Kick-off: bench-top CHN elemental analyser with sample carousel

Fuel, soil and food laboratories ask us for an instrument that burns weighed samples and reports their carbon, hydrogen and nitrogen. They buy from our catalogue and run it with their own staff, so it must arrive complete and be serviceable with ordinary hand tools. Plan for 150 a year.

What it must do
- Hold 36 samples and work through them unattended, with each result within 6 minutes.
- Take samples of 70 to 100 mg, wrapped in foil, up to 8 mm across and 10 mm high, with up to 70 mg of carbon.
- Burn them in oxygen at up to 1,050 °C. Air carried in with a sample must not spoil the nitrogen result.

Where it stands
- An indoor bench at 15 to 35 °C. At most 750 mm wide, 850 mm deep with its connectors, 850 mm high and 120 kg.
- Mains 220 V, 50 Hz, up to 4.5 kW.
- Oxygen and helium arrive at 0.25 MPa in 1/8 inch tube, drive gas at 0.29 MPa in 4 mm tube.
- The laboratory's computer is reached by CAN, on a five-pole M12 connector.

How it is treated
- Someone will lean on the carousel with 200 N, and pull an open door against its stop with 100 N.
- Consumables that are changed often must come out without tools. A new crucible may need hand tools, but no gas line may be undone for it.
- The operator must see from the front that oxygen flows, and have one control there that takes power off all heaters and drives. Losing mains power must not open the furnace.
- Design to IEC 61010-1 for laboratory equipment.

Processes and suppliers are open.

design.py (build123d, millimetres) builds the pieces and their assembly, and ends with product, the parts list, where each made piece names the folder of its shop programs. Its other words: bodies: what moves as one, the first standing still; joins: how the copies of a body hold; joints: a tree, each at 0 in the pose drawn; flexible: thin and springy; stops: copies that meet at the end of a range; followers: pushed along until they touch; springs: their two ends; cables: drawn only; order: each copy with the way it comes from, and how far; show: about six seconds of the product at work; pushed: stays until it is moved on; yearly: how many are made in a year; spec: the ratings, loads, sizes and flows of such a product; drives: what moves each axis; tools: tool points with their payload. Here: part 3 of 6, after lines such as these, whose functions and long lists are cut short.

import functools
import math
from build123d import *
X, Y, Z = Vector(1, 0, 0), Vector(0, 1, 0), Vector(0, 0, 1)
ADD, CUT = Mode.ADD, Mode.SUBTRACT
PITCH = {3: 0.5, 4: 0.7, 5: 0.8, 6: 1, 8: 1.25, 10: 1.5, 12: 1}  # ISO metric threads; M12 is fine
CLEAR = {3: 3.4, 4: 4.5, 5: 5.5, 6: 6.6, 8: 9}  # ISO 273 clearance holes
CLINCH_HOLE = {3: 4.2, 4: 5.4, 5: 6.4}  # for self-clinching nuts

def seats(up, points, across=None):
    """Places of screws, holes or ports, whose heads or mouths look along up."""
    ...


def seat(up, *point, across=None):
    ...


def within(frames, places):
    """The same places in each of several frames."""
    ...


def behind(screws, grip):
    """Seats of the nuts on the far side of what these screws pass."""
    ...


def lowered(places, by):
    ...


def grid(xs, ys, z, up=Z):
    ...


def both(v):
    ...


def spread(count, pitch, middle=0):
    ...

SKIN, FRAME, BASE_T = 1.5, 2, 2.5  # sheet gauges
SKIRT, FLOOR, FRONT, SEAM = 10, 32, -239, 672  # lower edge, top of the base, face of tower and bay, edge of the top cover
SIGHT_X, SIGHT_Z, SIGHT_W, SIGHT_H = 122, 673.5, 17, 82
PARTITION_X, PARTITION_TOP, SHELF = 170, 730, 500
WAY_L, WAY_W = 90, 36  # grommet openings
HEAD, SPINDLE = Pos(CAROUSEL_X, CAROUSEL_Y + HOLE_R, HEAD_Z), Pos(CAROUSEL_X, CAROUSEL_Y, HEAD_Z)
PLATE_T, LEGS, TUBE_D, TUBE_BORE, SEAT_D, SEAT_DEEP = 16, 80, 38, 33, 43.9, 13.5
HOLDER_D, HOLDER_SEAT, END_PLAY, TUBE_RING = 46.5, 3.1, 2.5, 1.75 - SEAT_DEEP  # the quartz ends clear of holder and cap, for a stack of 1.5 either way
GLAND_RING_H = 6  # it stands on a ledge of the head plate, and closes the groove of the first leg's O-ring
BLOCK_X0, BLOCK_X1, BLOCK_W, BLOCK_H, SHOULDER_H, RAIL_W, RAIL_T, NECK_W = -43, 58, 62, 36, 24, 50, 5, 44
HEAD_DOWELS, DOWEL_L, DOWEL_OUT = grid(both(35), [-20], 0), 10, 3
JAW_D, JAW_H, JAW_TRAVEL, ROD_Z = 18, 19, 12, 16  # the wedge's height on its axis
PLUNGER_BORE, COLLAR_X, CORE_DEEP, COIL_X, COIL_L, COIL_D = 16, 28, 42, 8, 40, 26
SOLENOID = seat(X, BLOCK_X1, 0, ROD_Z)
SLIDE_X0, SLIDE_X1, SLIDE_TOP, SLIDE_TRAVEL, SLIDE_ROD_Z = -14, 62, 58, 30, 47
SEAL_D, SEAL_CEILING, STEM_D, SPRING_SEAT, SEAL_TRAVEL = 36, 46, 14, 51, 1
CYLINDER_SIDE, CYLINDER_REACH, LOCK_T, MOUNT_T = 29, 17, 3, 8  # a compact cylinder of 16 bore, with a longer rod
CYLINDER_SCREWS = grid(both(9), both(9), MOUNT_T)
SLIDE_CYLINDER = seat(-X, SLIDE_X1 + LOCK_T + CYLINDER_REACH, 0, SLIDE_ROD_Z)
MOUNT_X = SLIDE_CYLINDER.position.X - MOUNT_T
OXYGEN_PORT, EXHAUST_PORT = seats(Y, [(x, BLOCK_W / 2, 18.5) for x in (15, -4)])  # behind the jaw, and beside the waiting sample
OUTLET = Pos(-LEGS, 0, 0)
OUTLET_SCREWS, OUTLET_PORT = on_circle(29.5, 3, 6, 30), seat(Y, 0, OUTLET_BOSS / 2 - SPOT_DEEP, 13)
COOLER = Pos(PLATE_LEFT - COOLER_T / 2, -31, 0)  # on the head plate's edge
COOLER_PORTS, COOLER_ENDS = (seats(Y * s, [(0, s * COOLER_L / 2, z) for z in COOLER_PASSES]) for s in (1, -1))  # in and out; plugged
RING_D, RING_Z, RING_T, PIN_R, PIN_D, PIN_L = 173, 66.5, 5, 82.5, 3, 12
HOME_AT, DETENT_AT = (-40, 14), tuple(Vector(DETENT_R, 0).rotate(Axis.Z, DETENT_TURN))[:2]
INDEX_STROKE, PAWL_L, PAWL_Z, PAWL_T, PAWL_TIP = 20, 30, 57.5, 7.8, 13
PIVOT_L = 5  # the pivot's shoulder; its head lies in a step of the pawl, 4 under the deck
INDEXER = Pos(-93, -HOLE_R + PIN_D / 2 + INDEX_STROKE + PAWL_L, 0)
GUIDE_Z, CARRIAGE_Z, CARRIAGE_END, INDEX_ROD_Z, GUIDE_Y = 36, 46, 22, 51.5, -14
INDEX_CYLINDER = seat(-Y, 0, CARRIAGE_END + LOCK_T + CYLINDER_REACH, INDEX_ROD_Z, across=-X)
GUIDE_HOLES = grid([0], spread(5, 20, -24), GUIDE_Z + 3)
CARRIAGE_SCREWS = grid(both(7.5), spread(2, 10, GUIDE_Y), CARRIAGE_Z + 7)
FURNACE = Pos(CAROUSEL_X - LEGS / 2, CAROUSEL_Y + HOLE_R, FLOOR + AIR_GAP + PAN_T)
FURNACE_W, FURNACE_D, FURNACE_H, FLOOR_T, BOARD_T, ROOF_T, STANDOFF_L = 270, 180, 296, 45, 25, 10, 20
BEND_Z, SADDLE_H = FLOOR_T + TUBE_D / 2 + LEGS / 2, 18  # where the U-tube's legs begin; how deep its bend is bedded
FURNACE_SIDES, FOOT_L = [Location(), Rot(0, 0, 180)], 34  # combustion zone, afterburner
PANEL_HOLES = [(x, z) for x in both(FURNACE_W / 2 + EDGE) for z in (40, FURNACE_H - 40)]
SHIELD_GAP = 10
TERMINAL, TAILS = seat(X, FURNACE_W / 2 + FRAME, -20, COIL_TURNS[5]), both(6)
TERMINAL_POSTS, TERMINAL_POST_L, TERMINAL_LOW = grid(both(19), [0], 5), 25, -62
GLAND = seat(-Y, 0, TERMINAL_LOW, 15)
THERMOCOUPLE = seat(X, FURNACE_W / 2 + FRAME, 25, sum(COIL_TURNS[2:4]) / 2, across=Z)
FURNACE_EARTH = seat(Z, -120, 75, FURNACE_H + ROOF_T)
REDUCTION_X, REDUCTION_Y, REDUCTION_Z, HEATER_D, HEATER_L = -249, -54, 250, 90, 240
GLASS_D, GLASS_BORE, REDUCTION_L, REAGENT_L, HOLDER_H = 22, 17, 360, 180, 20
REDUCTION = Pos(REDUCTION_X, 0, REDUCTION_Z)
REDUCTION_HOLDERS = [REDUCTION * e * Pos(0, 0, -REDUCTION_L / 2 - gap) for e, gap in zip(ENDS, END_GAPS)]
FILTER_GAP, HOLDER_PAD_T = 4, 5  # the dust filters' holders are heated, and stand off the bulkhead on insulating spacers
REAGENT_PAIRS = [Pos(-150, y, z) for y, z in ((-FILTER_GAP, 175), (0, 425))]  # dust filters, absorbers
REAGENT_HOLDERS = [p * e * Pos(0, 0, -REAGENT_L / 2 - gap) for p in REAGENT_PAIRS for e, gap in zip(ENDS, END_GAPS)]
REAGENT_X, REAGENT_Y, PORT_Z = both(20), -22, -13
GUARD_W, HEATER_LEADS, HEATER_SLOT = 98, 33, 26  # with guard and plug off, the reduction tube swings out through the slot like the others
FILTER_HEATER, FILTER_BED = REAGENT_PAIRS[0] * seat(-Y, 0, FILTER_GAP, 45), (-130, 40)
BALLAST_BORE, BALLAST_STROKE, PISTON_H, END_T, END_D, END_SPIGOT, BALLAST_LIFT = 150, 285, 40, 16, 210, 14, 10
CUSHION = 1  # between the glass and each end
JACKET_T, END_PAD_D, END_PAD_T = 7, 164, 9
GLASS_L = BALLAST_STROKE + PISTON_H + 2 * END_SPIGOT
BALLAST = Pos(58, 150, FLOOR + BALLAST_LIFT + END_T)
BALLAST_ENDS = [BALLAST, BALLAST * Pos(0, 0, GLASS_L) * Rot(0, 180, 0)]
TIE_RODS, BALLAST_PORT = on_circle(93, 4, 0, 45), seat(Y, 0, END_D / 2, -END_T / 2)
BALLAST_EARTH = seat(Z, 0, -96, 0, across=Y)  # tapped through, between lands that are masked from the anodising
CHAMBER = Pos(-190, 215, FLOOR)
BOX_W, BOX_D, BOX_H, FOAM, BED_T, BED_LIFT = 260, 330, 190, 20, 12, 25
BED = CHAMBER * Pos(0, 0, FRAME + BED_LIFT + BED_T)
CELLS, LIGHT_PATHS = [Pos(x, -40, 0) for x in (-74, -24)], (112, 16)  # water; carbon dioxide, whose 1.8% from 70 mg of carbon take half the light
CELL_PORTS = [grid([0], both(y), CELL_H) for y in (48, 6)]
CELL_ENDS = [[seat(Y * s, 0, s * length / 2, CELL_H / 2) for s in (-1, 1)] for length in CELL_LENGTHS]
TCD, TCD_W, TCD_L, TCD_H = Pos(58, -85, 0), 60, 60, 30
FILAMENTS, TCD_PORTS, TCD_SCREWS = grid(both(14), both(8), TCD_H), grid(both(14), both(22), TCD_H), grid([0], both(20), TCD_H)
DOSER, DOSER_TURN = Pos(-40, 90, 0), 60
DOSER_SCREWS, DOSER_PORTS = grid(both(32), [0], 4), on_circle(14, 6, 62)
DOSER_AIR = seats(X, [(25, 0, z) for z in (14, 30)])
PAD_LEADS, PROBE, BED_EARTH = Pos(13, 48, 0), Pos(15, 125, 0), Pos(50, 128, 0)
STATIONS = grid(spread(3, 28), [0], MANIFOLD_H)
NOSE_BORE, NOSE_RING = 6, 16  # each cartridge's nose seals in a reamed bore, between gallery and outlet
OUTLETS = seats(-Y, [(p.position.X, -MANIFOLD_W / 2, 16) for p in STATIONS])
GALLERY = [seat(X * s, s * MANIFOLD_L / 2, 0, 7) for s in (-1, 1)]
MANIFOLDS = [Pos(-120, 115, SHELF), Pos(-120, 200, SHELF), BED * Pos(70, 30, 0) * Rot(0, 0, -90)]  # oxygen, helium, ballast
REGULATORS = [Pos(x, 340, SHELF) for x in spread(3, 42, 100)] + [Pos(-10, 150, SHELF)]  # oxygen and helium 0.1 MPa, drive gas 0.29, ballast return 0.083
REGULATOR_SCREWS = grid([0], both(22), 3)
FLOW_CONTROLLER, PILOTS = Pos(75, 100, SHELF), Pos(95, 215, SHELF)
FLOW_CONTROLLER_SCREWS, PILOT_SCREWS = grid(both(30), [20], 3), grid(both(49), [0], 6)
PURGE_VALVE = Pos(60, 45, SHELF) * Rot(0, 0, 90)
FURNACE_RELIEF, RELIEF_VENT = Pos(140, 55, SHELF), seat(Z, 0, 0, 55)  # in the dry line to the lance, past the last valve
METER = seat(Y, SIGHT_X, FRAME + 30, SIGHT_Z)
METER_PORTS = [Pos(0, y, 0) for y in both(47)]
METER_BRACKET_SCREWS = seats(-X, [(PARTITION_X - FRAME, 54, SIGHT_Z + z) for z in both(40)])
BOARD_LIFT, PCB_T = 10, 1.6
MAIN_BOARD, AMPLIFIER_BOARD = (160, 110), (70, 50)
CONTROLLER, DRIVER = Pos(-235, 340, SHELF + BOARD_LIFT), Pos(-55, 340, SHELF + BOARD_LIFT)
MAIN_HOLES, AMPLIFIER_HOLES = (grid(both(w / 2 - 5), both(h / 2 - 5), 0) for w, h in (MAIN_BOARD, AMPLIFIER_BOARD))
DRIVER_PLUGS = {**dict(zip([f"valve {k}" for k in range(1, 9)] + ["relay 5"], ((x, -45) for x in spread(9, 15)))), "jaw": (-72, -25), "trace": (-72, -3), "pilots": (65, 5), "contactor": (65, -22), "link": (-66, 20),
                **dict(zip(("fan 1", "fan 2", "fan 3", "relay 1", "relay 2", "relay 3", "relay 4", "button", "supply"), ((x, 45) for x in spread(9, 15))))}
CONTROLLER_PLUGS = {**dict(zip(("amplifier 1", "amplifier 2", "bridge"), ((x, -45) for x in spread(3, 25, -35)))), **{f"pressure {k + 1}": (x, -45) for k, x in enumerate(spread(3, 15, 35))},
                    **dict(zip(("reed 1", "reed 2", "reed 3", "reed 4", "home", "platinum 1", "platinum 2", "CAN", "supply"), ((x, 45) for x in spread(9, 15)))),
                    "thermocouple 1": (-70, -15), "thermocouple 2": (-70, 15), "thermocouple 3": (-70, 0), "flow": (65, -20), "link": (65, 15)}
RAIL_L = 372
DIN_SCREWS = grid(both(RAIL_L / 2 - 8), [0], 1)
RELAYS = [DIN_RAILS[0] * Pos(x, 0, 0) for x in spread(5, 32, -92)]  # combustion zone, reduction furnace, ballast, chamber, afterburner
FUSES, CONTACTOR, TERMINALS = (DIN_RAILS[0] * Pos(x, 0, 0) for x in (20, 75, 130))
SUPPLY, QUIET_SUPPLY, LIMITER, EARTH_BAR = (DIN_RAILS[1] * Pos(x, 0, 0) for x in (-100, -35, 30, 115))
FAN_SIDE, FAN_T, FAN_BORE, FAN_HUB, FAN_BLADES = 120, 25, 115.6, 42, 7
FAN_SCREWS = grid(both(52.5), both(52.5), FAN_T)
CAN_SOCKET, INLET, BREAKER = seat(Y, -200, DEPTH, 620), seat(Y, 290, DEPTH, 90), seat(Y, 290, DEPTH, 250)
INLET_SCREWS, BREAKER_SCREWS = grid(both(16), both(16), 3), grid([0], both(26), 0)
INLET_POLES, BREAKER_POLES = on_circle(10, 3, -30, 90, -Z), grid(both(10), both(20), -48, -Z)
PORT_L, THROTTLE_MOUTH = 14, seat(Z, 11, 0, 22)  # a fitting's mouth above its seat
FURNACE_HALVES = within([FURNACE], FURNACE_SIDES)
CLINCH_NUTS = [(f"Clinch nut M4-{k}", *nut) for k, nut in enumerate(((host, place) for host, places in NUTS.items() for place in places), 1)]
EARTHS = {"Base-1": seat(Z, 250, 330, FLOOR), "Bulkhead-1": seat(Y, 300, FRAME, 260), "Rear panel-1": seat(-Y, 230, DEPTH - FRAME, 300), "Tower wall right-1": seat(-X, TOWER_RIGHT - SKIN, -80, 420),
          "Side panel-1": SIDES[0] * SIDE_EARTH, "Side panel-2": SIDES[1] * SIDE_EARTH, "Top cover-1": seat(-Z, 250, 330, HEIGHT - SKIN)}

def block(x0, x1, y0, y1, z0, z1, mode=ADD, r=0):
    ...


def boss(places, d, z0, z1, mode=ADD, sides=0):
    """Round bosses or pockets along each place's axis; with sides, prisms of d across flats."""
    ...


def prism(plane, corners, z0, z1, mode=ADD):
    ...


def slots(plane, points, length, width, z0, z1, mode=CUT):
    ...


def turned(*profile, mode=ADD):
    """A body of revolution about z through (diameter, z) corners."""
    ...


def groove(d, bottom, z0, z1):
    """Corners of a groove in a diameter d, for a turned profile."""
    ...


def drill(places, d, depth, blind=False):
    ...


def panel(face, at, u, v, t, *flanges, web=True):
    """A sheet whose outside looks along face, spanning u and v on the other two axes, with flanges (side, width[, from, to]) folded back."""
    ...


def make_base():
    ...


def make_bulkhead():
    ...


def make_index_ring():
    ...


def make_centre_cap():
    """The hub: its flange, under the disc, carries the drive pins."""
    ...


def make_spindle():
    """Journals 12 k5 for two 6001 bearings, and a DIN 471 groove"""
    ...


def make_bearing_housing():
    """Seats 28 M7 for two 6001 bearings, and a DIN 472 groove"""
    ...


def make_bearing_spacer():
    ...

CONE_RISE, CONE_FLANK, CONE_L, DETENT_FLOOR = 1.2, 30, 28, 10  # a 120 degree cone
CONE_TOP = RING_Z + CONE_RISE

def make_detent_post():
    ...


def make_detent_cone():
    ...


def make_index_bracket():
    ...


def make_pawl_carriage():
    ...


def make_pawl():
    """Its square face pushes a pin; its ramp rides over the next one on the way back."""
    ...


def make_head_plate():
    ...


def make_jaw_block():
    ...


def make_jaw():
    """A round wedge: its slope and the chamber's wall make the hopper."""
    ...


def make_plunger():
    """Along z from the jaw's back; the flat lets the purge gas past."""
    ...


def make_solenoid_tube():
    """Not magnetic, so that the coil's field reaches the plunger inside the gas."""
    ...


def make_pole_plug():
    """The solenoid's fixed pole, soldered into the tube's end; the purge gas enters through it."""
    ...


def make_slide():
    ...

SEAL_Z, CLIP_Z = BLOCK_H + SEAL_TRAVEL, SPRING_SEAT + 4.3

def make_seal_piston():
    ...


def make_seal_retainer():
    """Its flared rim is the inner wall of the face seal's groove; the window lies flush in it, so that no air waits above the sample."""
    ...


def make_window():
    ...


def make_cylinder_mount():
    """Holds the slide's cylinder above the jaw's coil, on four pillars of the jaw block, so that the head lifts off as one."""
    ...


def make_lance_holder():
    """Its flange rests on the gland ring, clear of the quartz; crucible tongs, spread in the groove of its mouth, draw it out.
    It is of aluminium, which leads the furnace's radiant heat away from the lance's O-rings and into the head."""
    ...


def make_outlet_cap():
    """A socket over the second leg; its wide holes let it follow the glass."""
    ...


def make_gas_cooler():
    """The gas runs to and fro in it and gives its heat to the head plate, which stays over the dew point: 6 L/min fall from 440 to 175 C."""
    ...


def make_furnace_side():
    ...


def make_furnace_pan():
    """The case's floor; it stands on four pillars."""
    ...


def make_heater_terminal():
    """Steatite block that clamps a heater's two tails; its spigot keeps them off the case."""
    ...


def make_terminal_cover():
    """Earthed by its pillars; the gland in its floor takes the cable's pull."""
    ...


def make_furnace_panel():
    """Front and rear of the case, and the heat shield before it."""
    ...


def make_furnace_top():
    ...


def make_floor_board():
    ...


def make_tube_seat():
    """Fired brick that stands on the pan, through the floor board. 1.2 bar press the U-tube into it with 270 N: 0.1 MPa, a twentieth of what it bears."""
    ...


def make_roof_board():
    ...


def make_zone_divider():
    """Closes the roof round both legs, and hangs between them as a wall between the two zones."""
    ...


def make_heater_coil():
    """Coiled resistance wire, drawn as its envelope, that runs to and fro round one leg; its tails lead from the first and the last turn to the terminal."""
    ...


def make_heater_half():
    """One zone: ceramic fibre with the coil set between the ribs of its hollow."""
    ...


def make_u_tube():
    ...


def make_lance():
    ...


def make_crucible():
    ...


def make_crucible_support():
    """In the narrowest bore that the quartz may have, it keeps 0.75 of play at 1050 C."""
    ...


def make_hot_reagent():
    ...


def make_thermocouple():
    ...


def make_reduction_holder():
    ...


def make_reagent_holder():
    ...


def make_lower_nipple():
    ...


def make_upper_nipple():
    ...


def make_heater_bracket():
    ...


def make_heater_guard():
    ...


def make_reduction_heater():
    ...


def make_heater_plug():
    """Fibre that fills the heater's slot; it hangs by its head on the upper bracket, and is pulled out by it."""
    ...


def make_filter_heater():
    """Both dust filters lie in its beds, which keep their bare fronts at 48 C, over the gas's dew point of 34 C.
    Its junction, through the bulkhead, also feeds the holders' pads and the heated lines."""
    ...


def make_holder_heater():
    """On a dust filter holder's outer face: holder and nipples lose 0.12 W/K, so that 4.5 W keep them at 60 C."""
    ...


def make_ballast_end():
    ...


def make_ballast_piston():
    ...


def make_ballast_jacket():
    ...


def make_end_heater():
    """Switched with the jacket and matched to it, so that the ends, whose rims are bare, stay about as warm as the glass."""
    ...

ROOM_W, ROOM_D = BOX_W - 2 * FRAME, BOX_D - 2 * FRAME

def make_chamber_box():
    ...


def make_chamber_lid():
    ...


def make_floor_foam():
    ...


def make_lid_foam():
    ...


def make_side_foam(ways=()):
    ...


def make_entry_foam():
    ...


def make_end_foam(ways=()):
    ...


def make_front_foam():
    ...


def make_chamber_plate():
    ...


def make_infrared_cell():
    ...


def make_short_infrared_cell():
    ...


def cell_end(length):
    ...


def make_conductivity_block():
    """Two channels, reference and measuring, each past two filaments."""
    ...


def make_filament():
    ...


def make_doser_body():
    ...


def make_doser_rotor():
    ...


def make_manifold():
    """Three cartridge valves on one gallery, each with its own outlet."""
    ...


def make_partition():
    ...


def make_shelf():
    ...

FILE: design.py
def make_meter_bracket():
    with BuildPart() as bracket:
        y = METER.position.Y
        panel(-Y, y, (SIGHT_X - 14, PARTITION_X), (SIGHT_Z - 58, SIGHT_Z + 58), FRAME, (X, 32))
        drill(lowered(within([METER], METER_PORTS), -FRAME), 10.5, FRAME)
        drill(METER_BRACKET_SCREWS, CLEAR[4], FRAME)
    return bracket.part


def circuit_board(size, holes):
    with BuildPart() as board:
        block(*both(size[0] / 2), *both(size[1] / 2), 0, PCB_T)
        drill(lowered(holes, -PCB_T), 3.2, PCB_T)
    return board.part


def make_controller_board():
    return circuit_board(MAIN_BOARD, MAIN_HOLES)


def make_driver_board():
    return circuit_board(MAIN_BOARD, MAIN_HOLES)


def make_amplifier_board():
    return circuit_board(AMPLIFIER_BOARD, AMPLIFIER_HOLES)


def make_bridge_board():
    return circuit_board(AMPLIFIER_BOARD, AMPLIFIER_HOLES)

# ---- Standard parts and bought units
@functools.cache
def screw(kind, d, length):
    """ISO 4762 cap, ISO 7380 button, ISO 7045 pan or ISO 10642 countersunk."""
    tip, key = [(0, -length), (0.77 * d, -length), (d, 0.12 * d - length)], {3: 2.5, 4: 3, 5: 4, 6: 5}[d]
    with BuildPart() as bolt:
        if kind == "cap":
            head = {3: 5.5, 4: 7, 5: 8.5, 6: 10}[d]
            turned(*tip, (d, 0), (head, 0), (head, 0.9 * d), (0.9 * head, d), (0, d))
            boss(None, key, 0.45 * d, d, CUT, 6)
        elif kind == "countersunk":
            turned(*tip, (d, -0.62 * d), (2.24 * d, 0), (0, 0))
            boss(None, key - 0.5, -0.44 * d, 0, CUT, 6)
        elif kind == "button":
            turned(*tip, (d, 0), (1.9 * d, 0), (1.9 * d, 0.08 * d), (1.72 * d, 0.22 * d), (1.35 * d, 0.42 * d), (0.78 * d, 0.55 * d), (0, 0.55 * d))
            boss(None, key - 0.5, 0.22 * d, d, CUT, 6)
        else:
            head, high = {3: (5.6, 2.4), 5: (9.5, 3.7)}[d]
            turned(*tip, (d, 0), (head, 0), (head, 0.45 * high), (0.85 * head, 0.78 * high), (0.58 * head, high), (0, high))
            for a, b in ((0.45, 0.1), (0.1, 0.45)):
                block(*both(a * d), *both(b * d), 0.4 * high, high, CUT)
    return bolt.part


@functools.cache
def ring(bore, outside, length):
    """A sleeve, washer, glass tube or spring, from z = 0."""
    with BuildPart() as sleeve:
        turned((bore, 0), (outside, 0), (outside, length), (bore, length))
    return sleeve.part


def bearing_ring(bore, outside, width):
    with BuildPart() as race:
        add(ring(bore, outside, width))
        chamfer(race.edges().filter_by(GeomType.CIRCLE), 0.3)
    return race.part


@functools.cache
def nut(d, flats, high):
    with BuildPart() as hexagon:
        boss(None, flats, 0, high, sides=6)
        turned((d, 0), (flats, 0), (1.16 * flats, 0.13 * high), (1.16 * flats, 0.87 * high), (flats, high), (d, high), mode=Mode.INTERSECT)
    return hexagon.part


@functools.cache
def pin(d, length):
    with BuildPart() as dowel:
        c = 0.1 * d
        turned((0, 0), (d - 2 * c, 0), (d, c), (d, length - c), (d - 2 * c, length), (0, length))
    return dowel.part


def stud(d, length):
    """A threaded rod or set screw, down from z = 0."""
    with BuildPart() as rod:
        turned((0, -length), (0.77 * d, -length), (d, 0.12 * d - length), (d, 0), (0, 0))
    return rod.part


def o_ring(bore, cord):
    with BuildPart() as seal:
        Torus((bore + cord) / 2, cord / 2)
    return seal.part


def circlip(bore, outside, t):
    with BuildPart() as clip:
        turned((bore, 0), (outside, 0), (outside, t), (bore, t))
        block(0, outside, -1.5, 1.5, 0, t, CUT)
    return clip.part


def standoff(d, flats, length, tail):
    """Hexagon pillar on z = 0, threaded tail below, tapped at the top."""
    with BuildPart() as pillar:
        boss(None, flats, 0, length, sides=6)
        boss(None, d, -tail, 0)
        boss(None, d, length - min(length - 3, 2.4 * d), length, CUT)
    return pillar.part


def clinch_nut(d, body, high=2):
    with BuildPart() as clinch:
        turned((d, -0.9), (CLINCH_HOLE[d], -0.9), (CLINCH_HOLE[d], 0), (body, 0), (body, high), (d, high))
    return clinch.part


def lock_nut(d, flats, high, total):
    """ISO 10511, with a nylon insert."""
    hexagon = nut(d, flats, high)
    with BuildPart() as locked:
        add(hexagon)
        turned((d, high), (0.94 * flats, high), (0.8 * flats, total), (d, total))
    return locked.part


def make_earth_stud():
    """Self-clinching; its head lies flush with the sheet's outside."""
    with BuildPart() as bolt:
        turned((0, 0), (4, 0), (4, 9.5), (3.1, 10), (0, 10))
    return bolt.part


def make_pivot_screw():
    with BuildPart() as bolt:
        top = PIVOT_L + 3
        turned((0, -7), (4, -7), (4, 0), (5, 0), (5, PIVOT_L), (9, PIVOT_L), (9, top), (0, top))
        boss(None, 2.5, top - 2, top, CUT, 6)
    return bolt.part


def make_foot():
    with BuildPart() as foot:
        h = FLOOR - BASE_T
        turned((0, -h), (36, -h), (40, 3 - h), (40, -2), (38, 0), (10, 0), (10, 14), (0, 14))
    return foot.part


def make_grommet():
    """Sits in a sheet whose face is z = 0."""
    with BuildPart() as grommet:
        for grow, z0, z1 in ((8, 0, 1.5), (4, -FRAME, 0), (8, -FRAME - 1.5, -FRAME)):
            slots(Plane.XY, [(0, 0)], WAY_L + grow, WAY_W + grow, z0, z1, ADD)
        slots(Plane.XY, [(0, 0)], WAY_L, WAY_W, -FRAME - 1.5, 1.5)
    return grommet.part


def fitting(bore):
    with BuildPart() as body:
        boss(None, 8, 0, 5, sides=6)
        turned((0, -4), (5, -4), (5, 5), (7.6, 5), (7.6, PORT_L), (0, PORT_L))
        boss(None, bore, -4, 0, CUT)
        boss(None, max(bore, 2), 0, PORT_L, CUT)
    return body.part


def make_throttle():
    """A banjo with a needle and its lock nut; the tube leaves by a swivel elbow."""
    with BuildPart() as body:
        boss(None, 8, 0, 4, sides=6)
        turned((0, -4), (5, -4), (5, 4), (9.6, 4), (9.6, 16), (4, 16), (4, 22), (7, 22), (7, 26), (0, 26))
        boss(None, 7, 16, 18, sides=6)
        arm, reach = [seat(X, 0, 0, 10)], THROTTLE_MOUTH.position.X
        boss(arm, 7, 0, reach)
        boss([THROTTLE_MOUTH], 9, -17, 0)
        for places, z0, z1 in ((None, -4, 12), (arm, 0, reach), ([THROTTLE_MOUTH], -14, 0)):
            boss(places, 2.5 if places is arm else 3, z0, z1, CUT)
    return body.part


def m5_end(d, length):
    """A plug, silencer or pressure sensor with an M5 stud."""
    with BuildPart() as end:
        boss(None, d, 0, 3, sides=6)
        turned((0, -4), (5, -4), (5, 3), (d - 1, 3), (d - 1, length - 1), (d - 3, length), (0, length))
    return end.part


def cartridge(d, height):
    """A valve for the manifold's cavity: a sealing ring under its hexagon, and an O-ring on its nose."""
    with BuildPart() as valve:
        nose = NOSE_BORE - 0.1
        boss(None, 17, 0, 5, sides=6)
        turned((0, -NOSE_RING - 2), (nose - 0.8, -NOSE_RING - 2), (nose, -NOSE_RING - 1.5), *groove(nose, 4.5, -NOSE_RING - 0.7, -NOSE_RING + 0.7), (nose, -8),
               (12, -8), (12, 5), (d, 5), (d, height - 2), (d - 2, height), (0, height))
    return valve.part


def make_gas_valve():
    body = cartridge(22, 36)
    with BuildPart() as valve:
        add(body)
        block(-5, 5, -4, 4, 36, 42)  # keyed socket
    return valve.part


def make_return_relief():
    """A tube fitting with a relief valve on its side."""
    body = fitting(2)
    with BuildPart() as valve:
        add(body)
        boss([seat(X, 0, 0, 9)], 7, 2, 12)
        boss([seat(X, 0, 0, 9)], 12, 12, 34, sides=6)
    return valve.part


def make_purge_valve():
    with BuildPart() as valve:
        block(-8, 8, -27, 27, 0, 3, r=3)
        block(-12, 12, -15, 15, 0, 28, r=2)
        turned((0, 28), (22, 28), (22, 57), (20, 59), (0, 59))
        block(-5, 5, -4, 4, 59, 65)  # keyed socket
        drill(REGULATOR_SCREWS, CLEAR[4], 3)
        drill(REGULATOR_PORTS, 5, 6)
    return valve.part


def make_furnace_relief():
    """The line passes straight through it; the vent leaves by the spring's housing."""
    with BuildPart() as valve:
        top = RELIEF_VENT.position.Z
        block(-8, 8, -27, 27, 0, 3, r=3)
        block(-12, 12, -15, 15, 0, 28, r=2)
        boss(None, 19, 28, top - 10, sides=6)
        boss(None, 12, top - 10, top, sides=6)
        drill(REGULATOR_SCREWS, CLEAR[4], 3)
        drill(REGULATOR_PORTS, 5, 6)
        drill([RELIEF_VENT], 6, 8)
    return valve.part


def make_captive_screw():
    with BuildPart() as bolt:
        turned((0, -22), (3.9, -22), (5, -21.4), (5, -14.6), (3.8, -14), (3.8, 0), (8.5, 0), (8.5, 4.5), (7.6, 5), (0, 5))
        boss(None, 4, 2.3, 5, CUT, 6)
    return bolt.part


def make_cable_gland():
    with BuildPart() as gland:
        boss(None, 18, 0, 4, sides=6)
        turned((0, -7), (16, -7), (16, 4), (18, 4), (18, 15), (13, 20), (0, 20))
        boss(None, 8.2, -7, 20, CUT)
    return gland.part


def cylinder_body(stroke):
    """The front face lies on z = 0; ports toward +x, sensor grooves toward -x."""
    with BuildPart() as body:
        length, half = stroke + 35, CYLINDER_SIDE / 2
        block(-half, half, -half, half, -length, 0, r=3)
        boss(None, 16, 10 - length, -12, CUT)
        boss(None, 8.1, -12, 0, CUT)
        drill(lowered(CYLINDER_SCREWS, MOUNT_T), 4, 8)
        drill(cylinder_ports(stroke), 5, 4.5)
        for y in both(3.5):
            block(-half, 3 - half, y - 2, y + 2, -length, 0, CUT)
    return body.part


def cylinder_ports(stroke):
    return seats(X, [(CYLINDER_SIDE / 2, 0, z) for z in (-6, -stroke - 29)])


def reed_places(stroke):
    return [Pos(3 - CYLINDER_SIDE / 2, y, z) for y, z in ((-3.5, -22), (3.5, -stroke - 30))]


def cylinder_rod(stroke):
    with BuildPart() as rod:
        low, end = -stroke - 25, CYLINDER_REACH + 10
        turned((0, low), (15.9, low), (15.9, low + 13), (8, low + 13), (8, CYLINDER_REACH), (6, CYLINDER_REACH), (6, end - 0.6), (4.8, end), (0, end))
    return rod.part


def make_reed_switch():
    with BuildPart() as reed:
        block(-6, 0, -2, 2, 0, 18)
    return reed.part


def make_guide_rail():
    """Miniature profile rail, size 9."""
    with BuildPart() as rail:
        block(-4.5, 4.5, -69, 21, GUIDE_Z, GUIDE_Z + 6.5)
        for x in both(4.5):
            block(x - 0.8, x + 0.8, -69, 21, GUIDE_Z + 3.8, GUIDE_Z + 5.2, CUT)
        drill(GUIDE_HOLES, 3.5, 3)
        boss(GUIDE_HOLES, 6, 0, 3.5, CUT)
    return rail.part


def make_guide_block():
    with BuildPart() as runner:
        ends = GUIDE_Y - 14.5, GUIDE_Y + 14.5
        block(-10, 10, *ends, GUIDE_Z + 2, CARRIAGE_Z)
        block(-4.52, 4.52, *ends, GUIDE_Z + 2, GUIDE_Z + 6.52, CUT)
        for x in both(4.52):
            block(x - 0.75, x + 0.75, *ends, GUIDE_Z + 3.82, GUIDE_Z + 5.18)
        drill(lowered(CARRIAGE_SCREWS, 7), 3, 3.5)
    return runner.part


def make_home_sensor():
    with BuildPart() as sensor:
        turned((0, -8), (12, -8), (12, RING_Z - 2), (10.5, RING_Z - 2), (10.5, RING_Z - 1), (0, RING_Z - 1))
    return sensor.part


def make_fan_frame():
    with BuildPart() as frame:
        for z in (0, FAN_T - 4):
            block(*both(FAN_SIDE / 2), *both(FAN_SIDE / 2), z, z + 4, r=6.3)
        boss(None, FAN_SIDE - 0.4, 0, FAN_T)
        boss(None, FAN_BORE, 0, FAN_T, CUT)
        boss(None, FAN_HUB, 0, 3.4)
        for w, h in ((FAN_BORE + 1, 4.4), (4.4, FAN_BORE + 1)):
            block(*both(w / 2), *both(h / 2), 0, 3.4)
        turned((0, 3.4), (8, 3.4), (8, 16), (10, 16), (10, 18), (0, 18))  # axle
        drill(FAN_SCREWS, 4.3, FAN_T)
    return frame.part


def make_fan_rotor():
    with BuildPart() as rotor:
        boss(None, FAN_HUB, 3.8, FAN_T - 0.5)
        for k in range(FAN_BLADES):
            with Locations(Rot(0, 0, 360 / FAN_BLADES * k) * Pos(36, 0, 14) * Rot(40, 0, 0)):
                Box(38, 26, 1.2)
        turned((0, 3), (8.1, 3), (8.1, 15.95), (10.1, 15.95), (10.1, 18.05), (0, 18.05), mode=CUT)
    return rotor.part


def make_finger_guard():
    with BuildPart() as guard:
        with BuildSketch():
            for r in range(56, 0, -7):
                Circle(r + 0.75)
                Circle(r - 0.75, mode=CUT)
            for turn in (45, -45):
                Rectangle(148, 2, rotation=turn)
            with Locations(*lowered(FAN_SCREWS, FAN_T)):
                Circle(4.5)
                Circle(2.25, mode=CUT)
        extrude(amount=1.5)
    return guard.part


def make_button_body():
    with BuildPart() as body:
        turned((0, -32), (22, -32), (22, -16), (28, -16), (28, 0), (31.5, 0), (31.5, 0.8), (28.5, 2.2), (22.5, 2.2), (22.5, -2), (24, -2), (24, -4), (0, -4))
        for x in spread(3, 6):
            block(x - 0.4, x + 0.4, -1.4, 1.4, -38, -32)
    return body.part


def make_button_cap():
    with BuildPart() as cap:
        turned((0, -4), (20, -4), (20, -3), (18, -3), (18, 2), (17, 2.5), (0, 2.5))
    return cap.part


def make_button_light():
    with BuildPart() as light:
        turned((20, -4), (24, -4), (24, -2), (22.5, -2), (22.5, 2), (18, 2), (18, -3), (20, -3))
    return light.part


def make_flow_meter():
    """Acrylic block with a tapered bore; its two threaded ports stand out along z."""
    with BuildPart() as meter:
        block(-12.5, 12.5, -57, 57, -25, 0)
        boss(METER_PORTS, 10, 0, 16)
        boss(METER_PORTS, 3, -15, 16, CUT)
        boss([seat(Y, 0, 0, -15)], 6, -48, 48, CUT)
        for y in spread(9, 8):
            block(-5, 5, y - 0.2, y + 0.2, -25, -24.7, CUT)  # scale
    return meter.part


def make_float():
    with BuildPart() as ball:
        Sphere(3)
    return ball.part


REGULATOR_PORTS = [seat(Y * s, 0, s * 15, 22) for s in (1, -1)]  # in, out
CONTROLLER_PORTS = [seat(X * s, s * 38, 0, 12) for s in (-1, 1)]
PILOT_PORTS = [seat(-Y, x, -30, z) for k, x in enumerate(spread(6, 14)[1:]) for z in (7, 19)[k > 2:]]  # after the dump valve three pairs, two single
PILOT_SUPPLY = seat(Y, 0, 30, 12)


def make_regulator():
    with BuildPart() as body:
        block(-8, 8, -27, 27, 0, 3, r=3)
        block(-15, 15, -15, 15, 0, 36, r=3)
        turned((0, 36), (26, 36), (22, 56), (12, 56), (12, 60), (24, 60), (24, 76), (22, 78), (0, 78))
        drill(REGULATOR_SCREWS, CLEAR[4], 3)
        drill(REGULATOR_PORTS, 5, 6)
    return body.part


def make_flow_controller():
    with BuildPart() as body:
        block(-38, 38, 0, 26, 0, 3)
        block(-38, 38, -13, 13, 0, 25)
        block(-37, 37, -12.5, 12.5, 25, 95, r=3)
        block(-15, 15, -6, 6, 95, 101, r=2)  # D-sub socket
        drill(FLOW_CONTROLLER_SCREWS, CLEAR[4], 3)
        drill(CONTROLLER_PORTS, 5, 6)
    return body.part


def make_pilot_terminal():
    with BuildPart() as body:
        block(-55, 55, -12, 12, 0, 6, r=3)
        block(-43, 43, -30, 30, 0, 26)
        for x in spread(6, 14):
            block(x - 5, x + 5, -28, 28, 26, 50, r=1)
        block(-41, 41, 12, 28, 50, 58)  # wiring duct with its socket
        drill(PILOT_SCREWS, CLEAR[4], 6)
        drill(PILOT_PORTS + [PILOT_SUPPLY], 5, 6)
    return body.part


def make_din_rail():
    with BuildPart() as rail:
        hat = [(12.5, 1), (12.5, 7.5), (17.5, 7.5), (17.5, 6.5), (13.5, 6.5), (13.5, 0)]
        prism(Plane.YZ, hat + [(-y, z) for y, z in reversed(hat)], *both(RAIL_L / 2))
        drill(DIN_SCREWS, CLEAR[4], 1)
    return rail.part


RELAY_SIZE, CONTACTOR_SIZE, TERMINAL_SIZE = (30, 100, 110), (45, 80, 85), (60, 60, 48)
SUPPLY_SIZE, QUIET_SIZE, LIMITER_SIZE = (40, 125, 113), (35, 90, 60), (45, 90, 70)
FUSE_SIZE, EARTH_BAR_SIZE = (60, 80, 65), (60, 60, 48)


def rail_terminals(size, count):
    """Wire entries of a rail unit: the upper row, then the lower."""
    w, h, d = size
    return [seat(Y * s, x, s * h / 2, d - 20) for s in (1, -1) for x in spread(count, w // count)]


def rail_unit(size, count, fins=False):
    w, h, d = size
    with BuildPart() as unit:
        block(*both(w / 2), *both(h / 2), 3, d - 10, r=1)
        block(*both(w / 2), *both(h / 2 - 12), d - 10, d)
        block(*both(w / 2), -14, 14, 3, 7.5, CUT)
        block(*both(w / 2), -17.5, 17.5, 6.5, 7.5, CUT)  # clips on the 35 mm rail
        for z in range(16, d - 45, 8) if fins else ():
            for x in both(w / 2):
                block(x - 11, x + 11, *both(h / 2), z, z + 5, CUT)
        entries = rail_terminals(size, count)
        drill(entries, 6.5, 4)
        drill([seat(Z, p.position.X, p.position.Y * (1 - 12 / h), d - 10) for p in entries], 6, 3)  # terminal screws
    return unit.part


def panel_socket(outside, inside, bore=3.2):
    """M12 body through a panel whose face is z = 0."""
    with BuildPart() as body:
        boss(None, 17, 0, 4, sides=6)
        turned((0, -inside), (9, -inside), (9, -10), (12, -10), (12, 4), (10, 4), (10, outside), (0, outside))
        boss(None, bore, -inside, outside, CUT)
    return body.part


def make_mains_inlet():
    with BuildPart() as inlet:
        block(-20, 20, -20, 20, 0, 3, r=4)
        turned((0, -30), (32, -30), (32, 12), (26, 12), (26, -12), (0, -12))
        boss(None, 26, -12, 12, CUT)
        drill(INLET_SCREWS, CLEAR[3], 3)
        drill(INLET_POLES, 5, 4)
    return inlet.part


def make_breaker():
    with BuildPart() as breaker:
        block(-19, 19, -32, 32, -48, -FRAME)
        block(-14.5, 14.5, -15.5, 15.5, -FRAME, 2)
        block(-12, 12, 2, 8, 2, 16, r=2)
        drill(lowered(BREAKER_SCREWS, FRAME), 3, 6)
        drill(BREAKER_POLES, 6, 4)
    return breaker.part


def make_heater_pad():
    """Under the plate, at 0.54 W/cm2."""
    with BuildPart() as pad:
        block(-80, 80, -115, 115, -BED_T - 2, -BED_T)
        boss([PAD_LEADS], 20, -BED_T, 4)  # cut-out and leads
    return pad.part


def lug(d):
    """A ring terminal, or a sensor in one."""
    with BuildPart() as eye:
        boss(None, 2 * d, 0, 1)
        block(-2.5, 2.5, -12, 0, 0, 1)
        block(-3, 3, -20, -8, 0, 6)
        boss(None, d + 0.3, 0, 1, CUT)
    return eye.part


def make_pawl_spring():
    return ring(3.2, 4, 14)


def make_jaw_spring():
    return ring(11.4, 13, BLOCK_X1 - 6 - COLLAR_X)


def make_detent_spring():
    return ring(8.6, 10.6, CONE_TOP - CONE_L - DETENT_FLOOR)


# ---- Places of what hangs on other pieces
FLIP = Rot(180, 0, 0)
INDEX, SLIDE_AIR, INDEX_AIR, JAW_ROD = HEAD * INDEXER, HEAD * SLIDE_CYLINDER, HEAD * INDEXER * INDEX_CYLINDER, HEAD * seat(X, JAW_D / 2, 0, ROD_Z)
DETENT = SPINDLE * Pos(*DETENT_AT)
LEG_FEET = within([FURNACE], grid((LEGS / 2, -LEGS / 2), [0], BEND_Z + 3))  # combustion leg, second leg
FURNACE_FACES = [FURNACE * s * Pos(0, -FURNACE_D / 2, 0) for s in FURNACE_SIDES]
SHIELD = FURNACE_FACES[0] * Pos(0, -SKIN - SHIELD_GAP, 0)
PANEL_SEATS = seats(-Y, [(x, -SKIN, z) for x, z in PANEL_HOLES])
THERMOCOUPLES, HEATER_TERMINALS = (within(FURNACE_HALVES, [p]) for p in (THERMOCOUPLE, TERMINAL))
GLANDS = within(HEATER_TERMINALS, [GLAND])
REAGENT_TUBES = [p * Pos(x, REAGENT_Y, -REAGENT_L / 2) for p in REAGENT_PAIRS for x in REAGENT_X]
NIPPLES = [[h * Pos(0, REDUCTION_Y, 0)] for h in REDUCTION_HOLDERS] + [within([h], grid(REAGENT_X, [REAGENT_Y], 0)) for h in REAGENT_HOLDERS]  # by holder
BED_CELLS = within([BED], CELLS)
SOURCES, DETECTORS = ([cell * ends[k] for cell, ends in zip(BED_CELLS, CELL_ENDS)] for k in (0, 1))
VALVES = within(MANIFOLDS[:2], STATIONS[:2]) + within(MANIFOLDS[2:], STATIONS)
RELIEFS = within(MANIFOLDS[:2], STATIONS[2:])  # oxygen's is piped to the rear; helium's blows into the cabinet
PRESSURE_SENSORS = within(MANIFOLDS, GALLERY[1:])
REEDS = within([SLIDE_AIR], reed_places(SLIDE_TRAVEL)) + within([INDEX_AIR], reed_places(INDEX_STROKE))
FOAM_SIDES = [CHAMBER * seat(X * -s, s * ROOM_W / 2, 0, (BOX_H + FRAME) / 2) for s in (-1, 1)]
FOAM_ENDS = [CHAMBER * seat(Y * -s, 0, s * ROOM_D / 2, (BOX_H + FRAME) / 2) for s in (-1, 1)]
HEAD_FITTINGS = [HEAD * OXYGEN_PORT, HEAD * SOLENOID * Pos(0, 0, COIL_X + COIL_L + 10), HEAD * OUTLET * OUTLET_PORT, HEAD * EXHAUST_PORT]  # lance, purge, outlet, purge exhaust
COOLER_IN, COOLER_OUT = within([HEAD * COOLER], COOLER_PORTS)
THROTTLES = within([SLIDE_AIR], cylinder_ports(SLIDE_TRAVEL)) + within([INDEX_AIR], cylinder_ports(INDEX_STROKE))
BALLAST_FITTINGS = within(BALLAST_ENDS, [BALLAST_PORT])
CELL_FITTINGS, TCD_FITTINGS = [cell * p for cell, ports in zip(BED_CELLS, CELL_PORTS) for p in ports], within([BED * TCD], TCD_PORTS)
DOSER_FITTINGS = within([BED * DOSER], DOSER_PORTS + DOSER_AIR)
OXYGEN, HELIUM, SAMPLE_GAS = (within([m], GALLERY[:1] + OUTLETS) for m in MANIFOLDS)  # gallery, then three outlets
TCD_INLETS = [TCD_FITTINGS[k] for k in (1, 3)]
RESTRICTORS = [TCD_FITTINGS[0], TCD_FITTINGS[2]]
BALLAST_BONDS = [BALLAST_ENDS[0] * BALLAST_EARTH, BALLAST_ENDS[1] * behind([BALLAST_EARTH], END_T)[0]]  # each on its end's upper face
BONDS = [*EARTHS.values(), FURNACE * FURNACE_EARTH, BED * BED_EARTH, *BALLAST_BONDS]
PAINT = "#cfd2d2 paint"


def point(place):
    return [round(v, 3) for v in place.position]


def copies(name, first, last):
    return [f"{name}-{k}" for k in range(first, last + 1)]


def thread(male, d, z0, z1, at=Location(), pitch=None):
    return {"male": male, "d": d, "pitch": pitch or PITCH[d], "from": point(at * Pos(0, 0, z0)), "to": point(at * Pos(0, 0, z1))}


def tapped(places, d, depth):
    return [thread(False, d, 0, -depth, p) for p in places]


def joint(name, kind, on, moves, at, axis, limits=None, **more):
    return {"name": name, "type": kind, "on": on, "moves": moves, "at": point(at), "axis": list(axis), **({"range": limits} if limits else {}), **more}


def spring(copy, first, second, at, length):
    return {"copy": copy, "from": [first, point(at)], "to": [second, point(at * Pos(0, 0, length))]}


def put(names, way, travel):
    return {"put": names, "from": list(way), "travel": travel}


def nut_steps(host):
    """Presses a sheet's clinch nuts in, face by face."""
    ways = {}
    for copy, sheet, place in CLINCH_NUTS:
        if sheet == host:
            ways.setdefault(tuple(round(c) for c in Plane(place).z_dir), []).append(copy)
    return [put(names, way, 10) for way, names in ways.items()]


def valve_steps(copy, k):
    """A cartridge gets its nose ring, and is screwed in."""
    return [{"group": f"cartridge {k}", "steps": [{"put": [copy]}, put([f"O-ring 4.5x1-{k}"], -Z, 10)]}, put([f"@cartridge {k}"], Z, 65)]


# ---- Tubes and cables as (diameter, finish); but for the single mains cores, a cable has two to seven cores in a sheath
GAS, LOOP, AIR = (3.2, "stainless steel"), (4, "stainless steel"), (4, "#2f7fd0 plastic")
LIVE, NEUTRAL, EARTH = (4, "#6b3f22 plastic"), (4, "#1f4fbf plastic"), (4, "#b5c400 plastic")
MAINS, HOT, LOW, SIGNAL, COUPLE = (6, "black rubber"), (6, "#c8552b silicone"), (4, "black plastic"), (4, "grey plastic"), (3, "white glass braid")
FINE = (3, "grey plastic")  # to the detectors
SENSOR, HOT_EARTH = (3, "#c8552b silicone"), (4, "#b5c400 silicone")  # leads for 180 C, near the heaters
HOT_GAS, VENT = (4.5, "white glass braid"), (6, "white plastic")  # 1/8 inch stainless tube in an insulating sleeve; PFA 6 x 1
POWER, ZONE = (8, "black rubber"), (8, "#c8552b silicone")  # 2 x 1.5 mm2 for a zone's 6.8 A; the single cores are 4 mm2, and MAINS and HOT 2 x 0.75
LEAD = (4, "#c8552b silicone")  # twin lead of a heating pad or a reed switch
HOSE, HEATED = (3.2, "white plastic"), (6, "#c8552b silicone")  # 1/8 inch PFA to the loading head; the same in a self-regulating heating sleeve, 24 V 10 W/m, that bears 200 C, for wet gas
LANE = 5  # pitch of the runs in a loom


def out(place, by=PORT_L):
    return place * Pos(0, 0, by)


def inward(place, by):
    return place * FLIP * Pos(0, 0, by)


def above(place, by):
    return Pos(place.position + Z * by)


def barrel(eye):
    return eye * Pos(0, -15, 6)


def plug(board, place, aside=0):
    return board * Pos(place[0] + aside, place[1], PCB_T + 6)


def first_lane(end, d, slack=0):
    """Where a run that leaves this end has joined a lane, and the axis that it then follows."""
    way = Plane(end).z_dir
    axis = max((Y, -Y, X, -X, Z, -Z), key=lambda a: round(a.dot(way), 3))
    snapped = lambda p: Vector(*[LANE * round(c / LANE) for c in p])
    if axis.dot(way) < 0.99:
        return snapped(end.position + (way + axis) * 4 * d), axis
    aside = (snapped(end.position) - end.position).cross(axis).length
    return snapped(end.position + axis * (math.sqrt(20 * d * aside) + 3 + slack)), axis


def run(kind, start, legs, end, body="frame", then=()):
    """From one end to the other by legs along the axes ("x120 z60"), each corner bent to over three diameters; then: its way on through a gland."""
    d, finish = kind
    (at, way), (last, back) = first_lane(start, d, 40 * (body != "frame")), first_lane(end, d)
    r, marks = LANE * math.ceil(3.3 * d / LANE), [(start.position, Plane(start).z_dir), (at, way)]
    for leg in legs.split():
        to = Vector(*[float(leg[1:]) if leg[0] == name else c for name, c in zip("xyz", at)])
        turn = (to - at).normalized()
        marks += [(at - way * r, way), (at + turn * r, turn)] * (turn.dot(way) < 0.5)
        at, way = to, turn
    marks += [(last, -back), *[(p.position, -Plane(p).z_dir) for p in (end, *then)]]
    marks = [m for k, m in enumerate(marks) if not k or (m[0] - marks[k - 1][0]).length > 0.1]
    return {"d": d, "finish": finish, "through": [["frame" if k else body, point(Pos(p)), point(Pos(v))] for k, (p, v) in enumerate(marks)]}


REGULATOR_IN, REGULATOR_OUT = (within(REGULATORS, [p]) for p in REGULATOR_PORTS)
PILOT_OUT, METER_ENDS = within([PILOTS], PILOT_PORTS), within([METER], lowered(METER_PORTS, -16))
INLET_ENDS, BREAKER_ENDS = within([INLET], INLET_POLES), within([BREAKER], BREAKER_POLES)
BLOCK_ENDS, CONTACTOR_ENDS = within([TERMINALS], rail_terminals(TERMINAL_SIZE, 6)), within([CONTACTOR], rail_terminals(CONTACTOR_SIZE, 5))
SUPPLY_ENDS, QUIET_ENDS = within([SUPPLY], rail_terminals(SUPPLY_SIZE, 4)), within([QUIET_SUPPLY], rail_terminals(QUIET_SIZE, 3))
LIMITER_ENDS, RELAY_ENDS = within([LIMITER], rail_terminals(LIMITER_SIZE, 4)), [within([r], rail_terminals(RELAY_SIZE, 2)) for r in RELAYS]
FUSE_ENDS, EARTH_ENDS = within([FUSES], rail_terminals(FUSE_SIZE, 5)), within([EARTH_BAR], rail_terminals(EARTH_BAR_SIZE, 6))
REDUCTION_ENDS = within([REDUCTION], grid(both(HEATER_LEADS), [REDUCTION_Y], HEATER_L / 2 + 6))
JACKET_ENDS = within([BALLAST], seats(Y, [(x, BALLAST_BORE / 2 + 20, 170) for x in both(8)]) + [seat(X * s, s * 16, BALLAST_BORE / 2 + 16, 170) for s in (1, -1)])
END_PAD_ENDS = within(BALLAST_ENDS, [seat(Y, 0, END_PAD_D / 2, -END_T - END_PAD_T / 2)])
ZONE_WAYS = [within([t], [Pos(0, -45, 10) * out(GLAND, 20), out(GLAND, 20), seat(-Y, 0, -12, GLAND.position.Z)]) for t in HEATER_TERMINALS]  # clear of the case, gland, terminal
COUPLE_ENDS = within(THERMOCOUPLES, grid(both(3), [0], 20))
(PURGE_IN, PURGE_OUT), (RELIEF_IN, RELIEF_OUT) = (within([valve], REGULATOR_PORTS) for valve in (PURGE_VALVE, FURNACE_RELIEF))
HOME_WAY = within([SPINDLE * Pos(*HOME_AT)], [seat(-X, -12, 0, -20), seat(-Z, 0, 0, -8)])  # close under the head plate, sensor

HOLDER_PAD_ENDS = [h * seat(X * s, s * 30, REAGENT_Y + 6, -HOLDER_H - HOLDER_PAD_T / 2) for h, s in zip(REAGENT_HOLDERS, (1, -1))]
FILTER_HEATER_ENDS = within([FILTER_HEATER], seats(X, [(34, y, 20) for y in (FILTER_BED[0] + 20, FILTER_BED[1] - 20)]))
DRIVES, READS = ({name: plug(board, p) for name, p in plugs.items()} for board, plugs in ((DRIVER, DRIVER_PLUGS), (CONTROLLER, CONTROLLER_PLUGS)))


if __name__ == "__main__":
    base = make_base()
    clinch_nut_m4 = clinch_nut(4, 7.9)
    clinch_nut_m5 = clinch_nut(5, 8.7)
    earth_stud = make_earth_stud()
    bonding_lug = lug(4)
    lock_nut_m4 = lock_nut(4, 7, 3.2, 5)
    foot = make_foot()
    nut_m10 = nut(10, 16, 8.4)
    bulkhead = make_bulkhead()
    button_screw_m4x8 = screw("button", 4, 8)
    partition = make_partition()
    grommet = make_grommet()
    fan_frame = make_fan_frame()
    fan_rotor = make_fan_rotor()
    finger_guard = make_finger_guard()
    button_screw_m4x35 = screw("button", 4, 35)
    mounting_rail = make_din_rail()
    heater_relay = rail_unit(RELAY_SIZE, 2, fins=True)
    heater_fuses = rail_unit(FUSE_SIZE, 5)
    contactor = rail_unit(CONTACTOR_SIZE, 5)
    terminal_block = rail_unit(TERMINAL_SIZE, 6)
    power_supply = rail_unit(SUPPLY_SIZE, 4)
    analogue_supply = rail_unit(QUIET_SIZE, 3)
    temperature_limiter = rail_unit(LIMITER_SIZE, 4)
    earth_terminals = rail_unit(EARTH_BAR_SIZE, 6)
    earth_lug = lug(5)
    pan_screw_m5x8 = screw("pan", 5, 8)
    heater_bracket = make_heater_bracket()
    reduction_heater = make_reduction_heater()
    heater_plug = make_heater_plug()
    filter_heater = make_filter_heater()
    holder_heater = make_holder_heater()
    holder_spacer = ring(4.3, 12, FILTER_GAP)
    reduction_holder = make_reduction_holder()
    lower_nipple = make_lower_nipple()
    o_ring_11_5x3 = o_ring(11.5, 3)
    reduction_tube = ring(GLASS_BORE, GLASS_D, REDUCTION_L)
    upper_nipple = make_upper_nipple()
    reagent_holder = make_reagent_holder()
    dust_filter_tube = ring(GLASS_BORE, GLASS_D, REAGENT_L)
    dust_filter_packing = pin(GLASS_BORE + 3.5, REAGENT_L - 40)
    absorber_tube = ring(GLASS_BORE, GLASS_D, REAGENT_L)
    absorber_packing = pin(GLASS_BORE + 3.5, REAGENT_L - 40)
    tube_fitting = fitting(2)
    hot_fitting = fitting(2)
    loop_fitting = fitting(2.5)
    air_fitting = fitting(2.5)
    heater_guard = make_heater_guard()
    furnace_pan = make_furnace_pan()
    floor_board = make_floor_board()
    tube_seat = make_tube_seat()
    furnace_insulation = make_heater_half()
    furnace_heater = make_heater_coil()
    combustion_tube = make_u_tube()
    roof_board = make_roof_board()
    zone_divider = make_zone_divider()
    heater_terminal = make_heater_terminal()
    pillar_m4x25 = standoff(4, 7, TERMINAL_POST_L, 10)
    terminal_cover = make_terminal_cover()
    cable_gland = make_cable_gland()
    gland_nut = nut(16, 19, 3)
    furnace_side = make_furnace_side()
    furnace_panel = make_furnace_panel()
    pillar_m4x10 = standoff(4, 7, 10, 6)
    furnace_top = make_furnace_top()
    button_screw_m4x16 = screw("button", 4, 16)
    thermocouple = make_thermocouple()
    crucible_support = make_crucible_support()
    crucible = make_crucible()
    hot_reagent = make_hot_reagent()
    pillar_m6x20 = standoff(6, 10, 20, 8)
    head_plate = make_head_plate()
    cap_screw_m6x20 = screw("cap", 6, 20)
    o_ring_38x3_5 = o_ring(38, 3.5)
    gland_ring = ring(TUBE_D + 1, HOLDER_D, GLAND_RING_H)
    dowel = pin(4, DOWEL_L)
    washer_m4 = ring(4.3, 12, 1.6)
    o_ring_50x2_5 = o_ring(50, 2.5)
    lance_holder = make_lance_holder()
    o_ring_16x2 = o_ring(16, 2)
    lance = make_lance()
    outlet_cap = make_outlet_cap()
    gas_cooler = make_gas_cooler()
    cap_screw_m4x25 = screw("cap", 4, 25)
    cap_screw_m4x14 = screw("cap", 4, 14)
    jaw_block = make_jaw_block()
    jaw = make_jaw()
    plunger = make_plunger()
    jaw_stud = stud(3, 10)
    jaw_spring = make_jaw_spring()
    solenoid_tube = make_solenoid_tube()
    pole_plug = make_pole_plug()
    o_ring_13x1_5 = o_ring(13, 1.5)
    cap_screw_m3x10 = screw("cap", 3, 10)
    cap_screw_m4x40 = screw("cap", 4, 40)
    slide_piece = make_slide()
    seal_piston = make_seal_piston()
    seal_retainer = make_seal_retainer()
    o_ring_32x2 = o_ring(32, 2)
    o_ring_11x1_5 = o_ring(11, 1.5)
    o_ring_21_5x2 = o_ring(21.5, 2)
    window = make_window()
    wave_spring = ring(15, 19, CLIP_Z - SPRING_SEAT)
    stem_circlip = circlip(13.4, 18, 1)
    cylinder_mount = make_cylinder_mount()
    pillar_m4x16 = standoff(4, 7, MOUNT_X - BLOCK_X1, 6)
    captive_screw = make_captive_screw()
    slide_cylinder = cylinder_body(SLIDE_TRAVEL)
    slide_rod = cylinder_rod(SLIDE_TRAVEL)
    nut_m6 = nut(6, 10, 3)
    cap_screw_m4x20 = screw("cap", 4, 20)
    jaw_coil = ring(12.05, COIL_D, COIL_L)
    shaft_circlip = circlip(11.5, 16, 1)
    index_bracket = make_index_bracket()
    guide_rail = make_guide_rail()
    guide_block = make_guide_block()
    cap_screw_m3x8 = screw("cap", 3, 8)
    index_cylinder = cylinder_body(INDEX_STROKE)
    index_rod = cylinder_rod(INDEX_STROKE)
    pawl_carriage = make_pawl_carriage()
    pawl = make_pawl()
    pivot_screw = make_pivot_screw()
    pawl_spring = make_pawl_spring()
    spring_plug = stud(5, 4)
    reed_switch = make_reed_switch()
    throttle = make_throttle()
    bearing_housing = make_bearing_housing()
    bearing_outer_ring = bearing_ring(17.7, 28, 8)
    bearing_inner_ring = bearing_ring(12, 17.1, 8)
    bearing_spacer = make_bearing_spacer()
    bore_circlip = circlip(24, 29.4, 1.2)
    spindle = make_spindle()
    spindle_pin = pin(PIN_D, 8)
    cap_screw_m4x16 = screw("cap", 4, 16)
    home_sensor = make_home_sensor()
    panel_nut_m12 = nut(12, 17, 3)
    detent_post = make_detent_post()
    detent_spring = make_detent_spring()
    detent_cone = make_detent_cone()
    index_ring = make_index_ring()
    rim_pin = pin(PIN_D, PIN_L)
    centre_cap = make_centre_cap()
    cap_screw_m4x12 = screw("cap", 4, 12)
    drive_pin = pin(4, 8)
    cap_screw_m5x16 = screw("cap", 5, 16)
    ballast_spacer = ring(8.4, 20, BALLAST_LIFT)
    ballast_end = make_ballast_end()
    glass_cushion = ring(BALLAST_BORE, BALLAST_BORE + 10, CUSHION)
    o_ring_143x3_5 = o_ring(143, 3.5)
    ballast_cylinder = ring(BALLAST_BORE, BALLAST_BORE + 10, GLASS_L - 2 * CUSHION)
    ballast_heater = make_ballast_jacket()
    end_heater = make_end_heater()
    return_relief = make_return_relief()
    ballast_piston = make_ballast_piston()
    tie_rod = stud(8, 425)
    lock_nut_m8 = lock_nut(8, 13, 6.8, 9.2)
    washer_m8 = ring(8.4, 16, 1.6)
    chamber_box = make_chamber_box()
    floor_foam = make_floor_foam()
    side_foam = make_side_foam()
    end_foam = make_end_foam()
    entry_foam = make_entry_foam()
    front_foam = make_front_foam()
    chamber_spacer = ring(5.3, 14.8, BED_LIFT)
    chamber_plate = make_chamber_plate()
    infrared_cell = make_infrared_cell()
    short_infrared_cell = make_short_infrared_cell()
    o_ring_12x1_5 = o_ring(12, 1.5)
    infrared_source = cell_end(16)
    water_detector = cell_end(20)
    carbon_dioxide_detector = cell_end(20)
    conductivity_block = make_conductivity_block()
    filament = make_filament()
    port_plug = m5_end(8, 5)
    doser_body = make_doser_body()
    doser_rotor = make_doser_rotor()
    button_screw_m4x12 = screw("button", 4, 12)
    manifold = make_manifold()
    gas_valve = make_gas_valve()
    o_ring_4_5x1 = o_ring(4.5, 1)
    relief_valve = cartridge(15, 30)
    purge_valve = make_purge_valve()
    furnace_relief = make_furnace_relief()
    pressure_sensor = m5_end(12, 25)
    cap_screw_m4x35 = screw("cap", 4, 35)
    chamber_heater = make_heater_pad()
    chamber_sensor = lug(4)
    flow_restrictor = m5_end(8, 12)
    cap_screw_m5x45 = screw("cap", 5, 45)
    chamber_lid = make_chamber_lid()
    lid_foam = make_lid_foam()
    shelf = make_shelf()
    board_standoff = ring(3, CLINCH_HOLE[3], BOARD_LIFT + FRAME)
    vent_filter = m5_end(8, 12)
    purge_orifice = fitting(0.5)
    regulator = make_regulator()
    drive_regulator = make_regulator()
    flow_controller = make_flow_controller()
    pilot_valves = make_pilot_terminal()
    controller_board = make_controller_board()
    driver_board = make_driver_board()
    amplifier_board = make_amplifier_board()
    bridge_board = make_bridge_board()
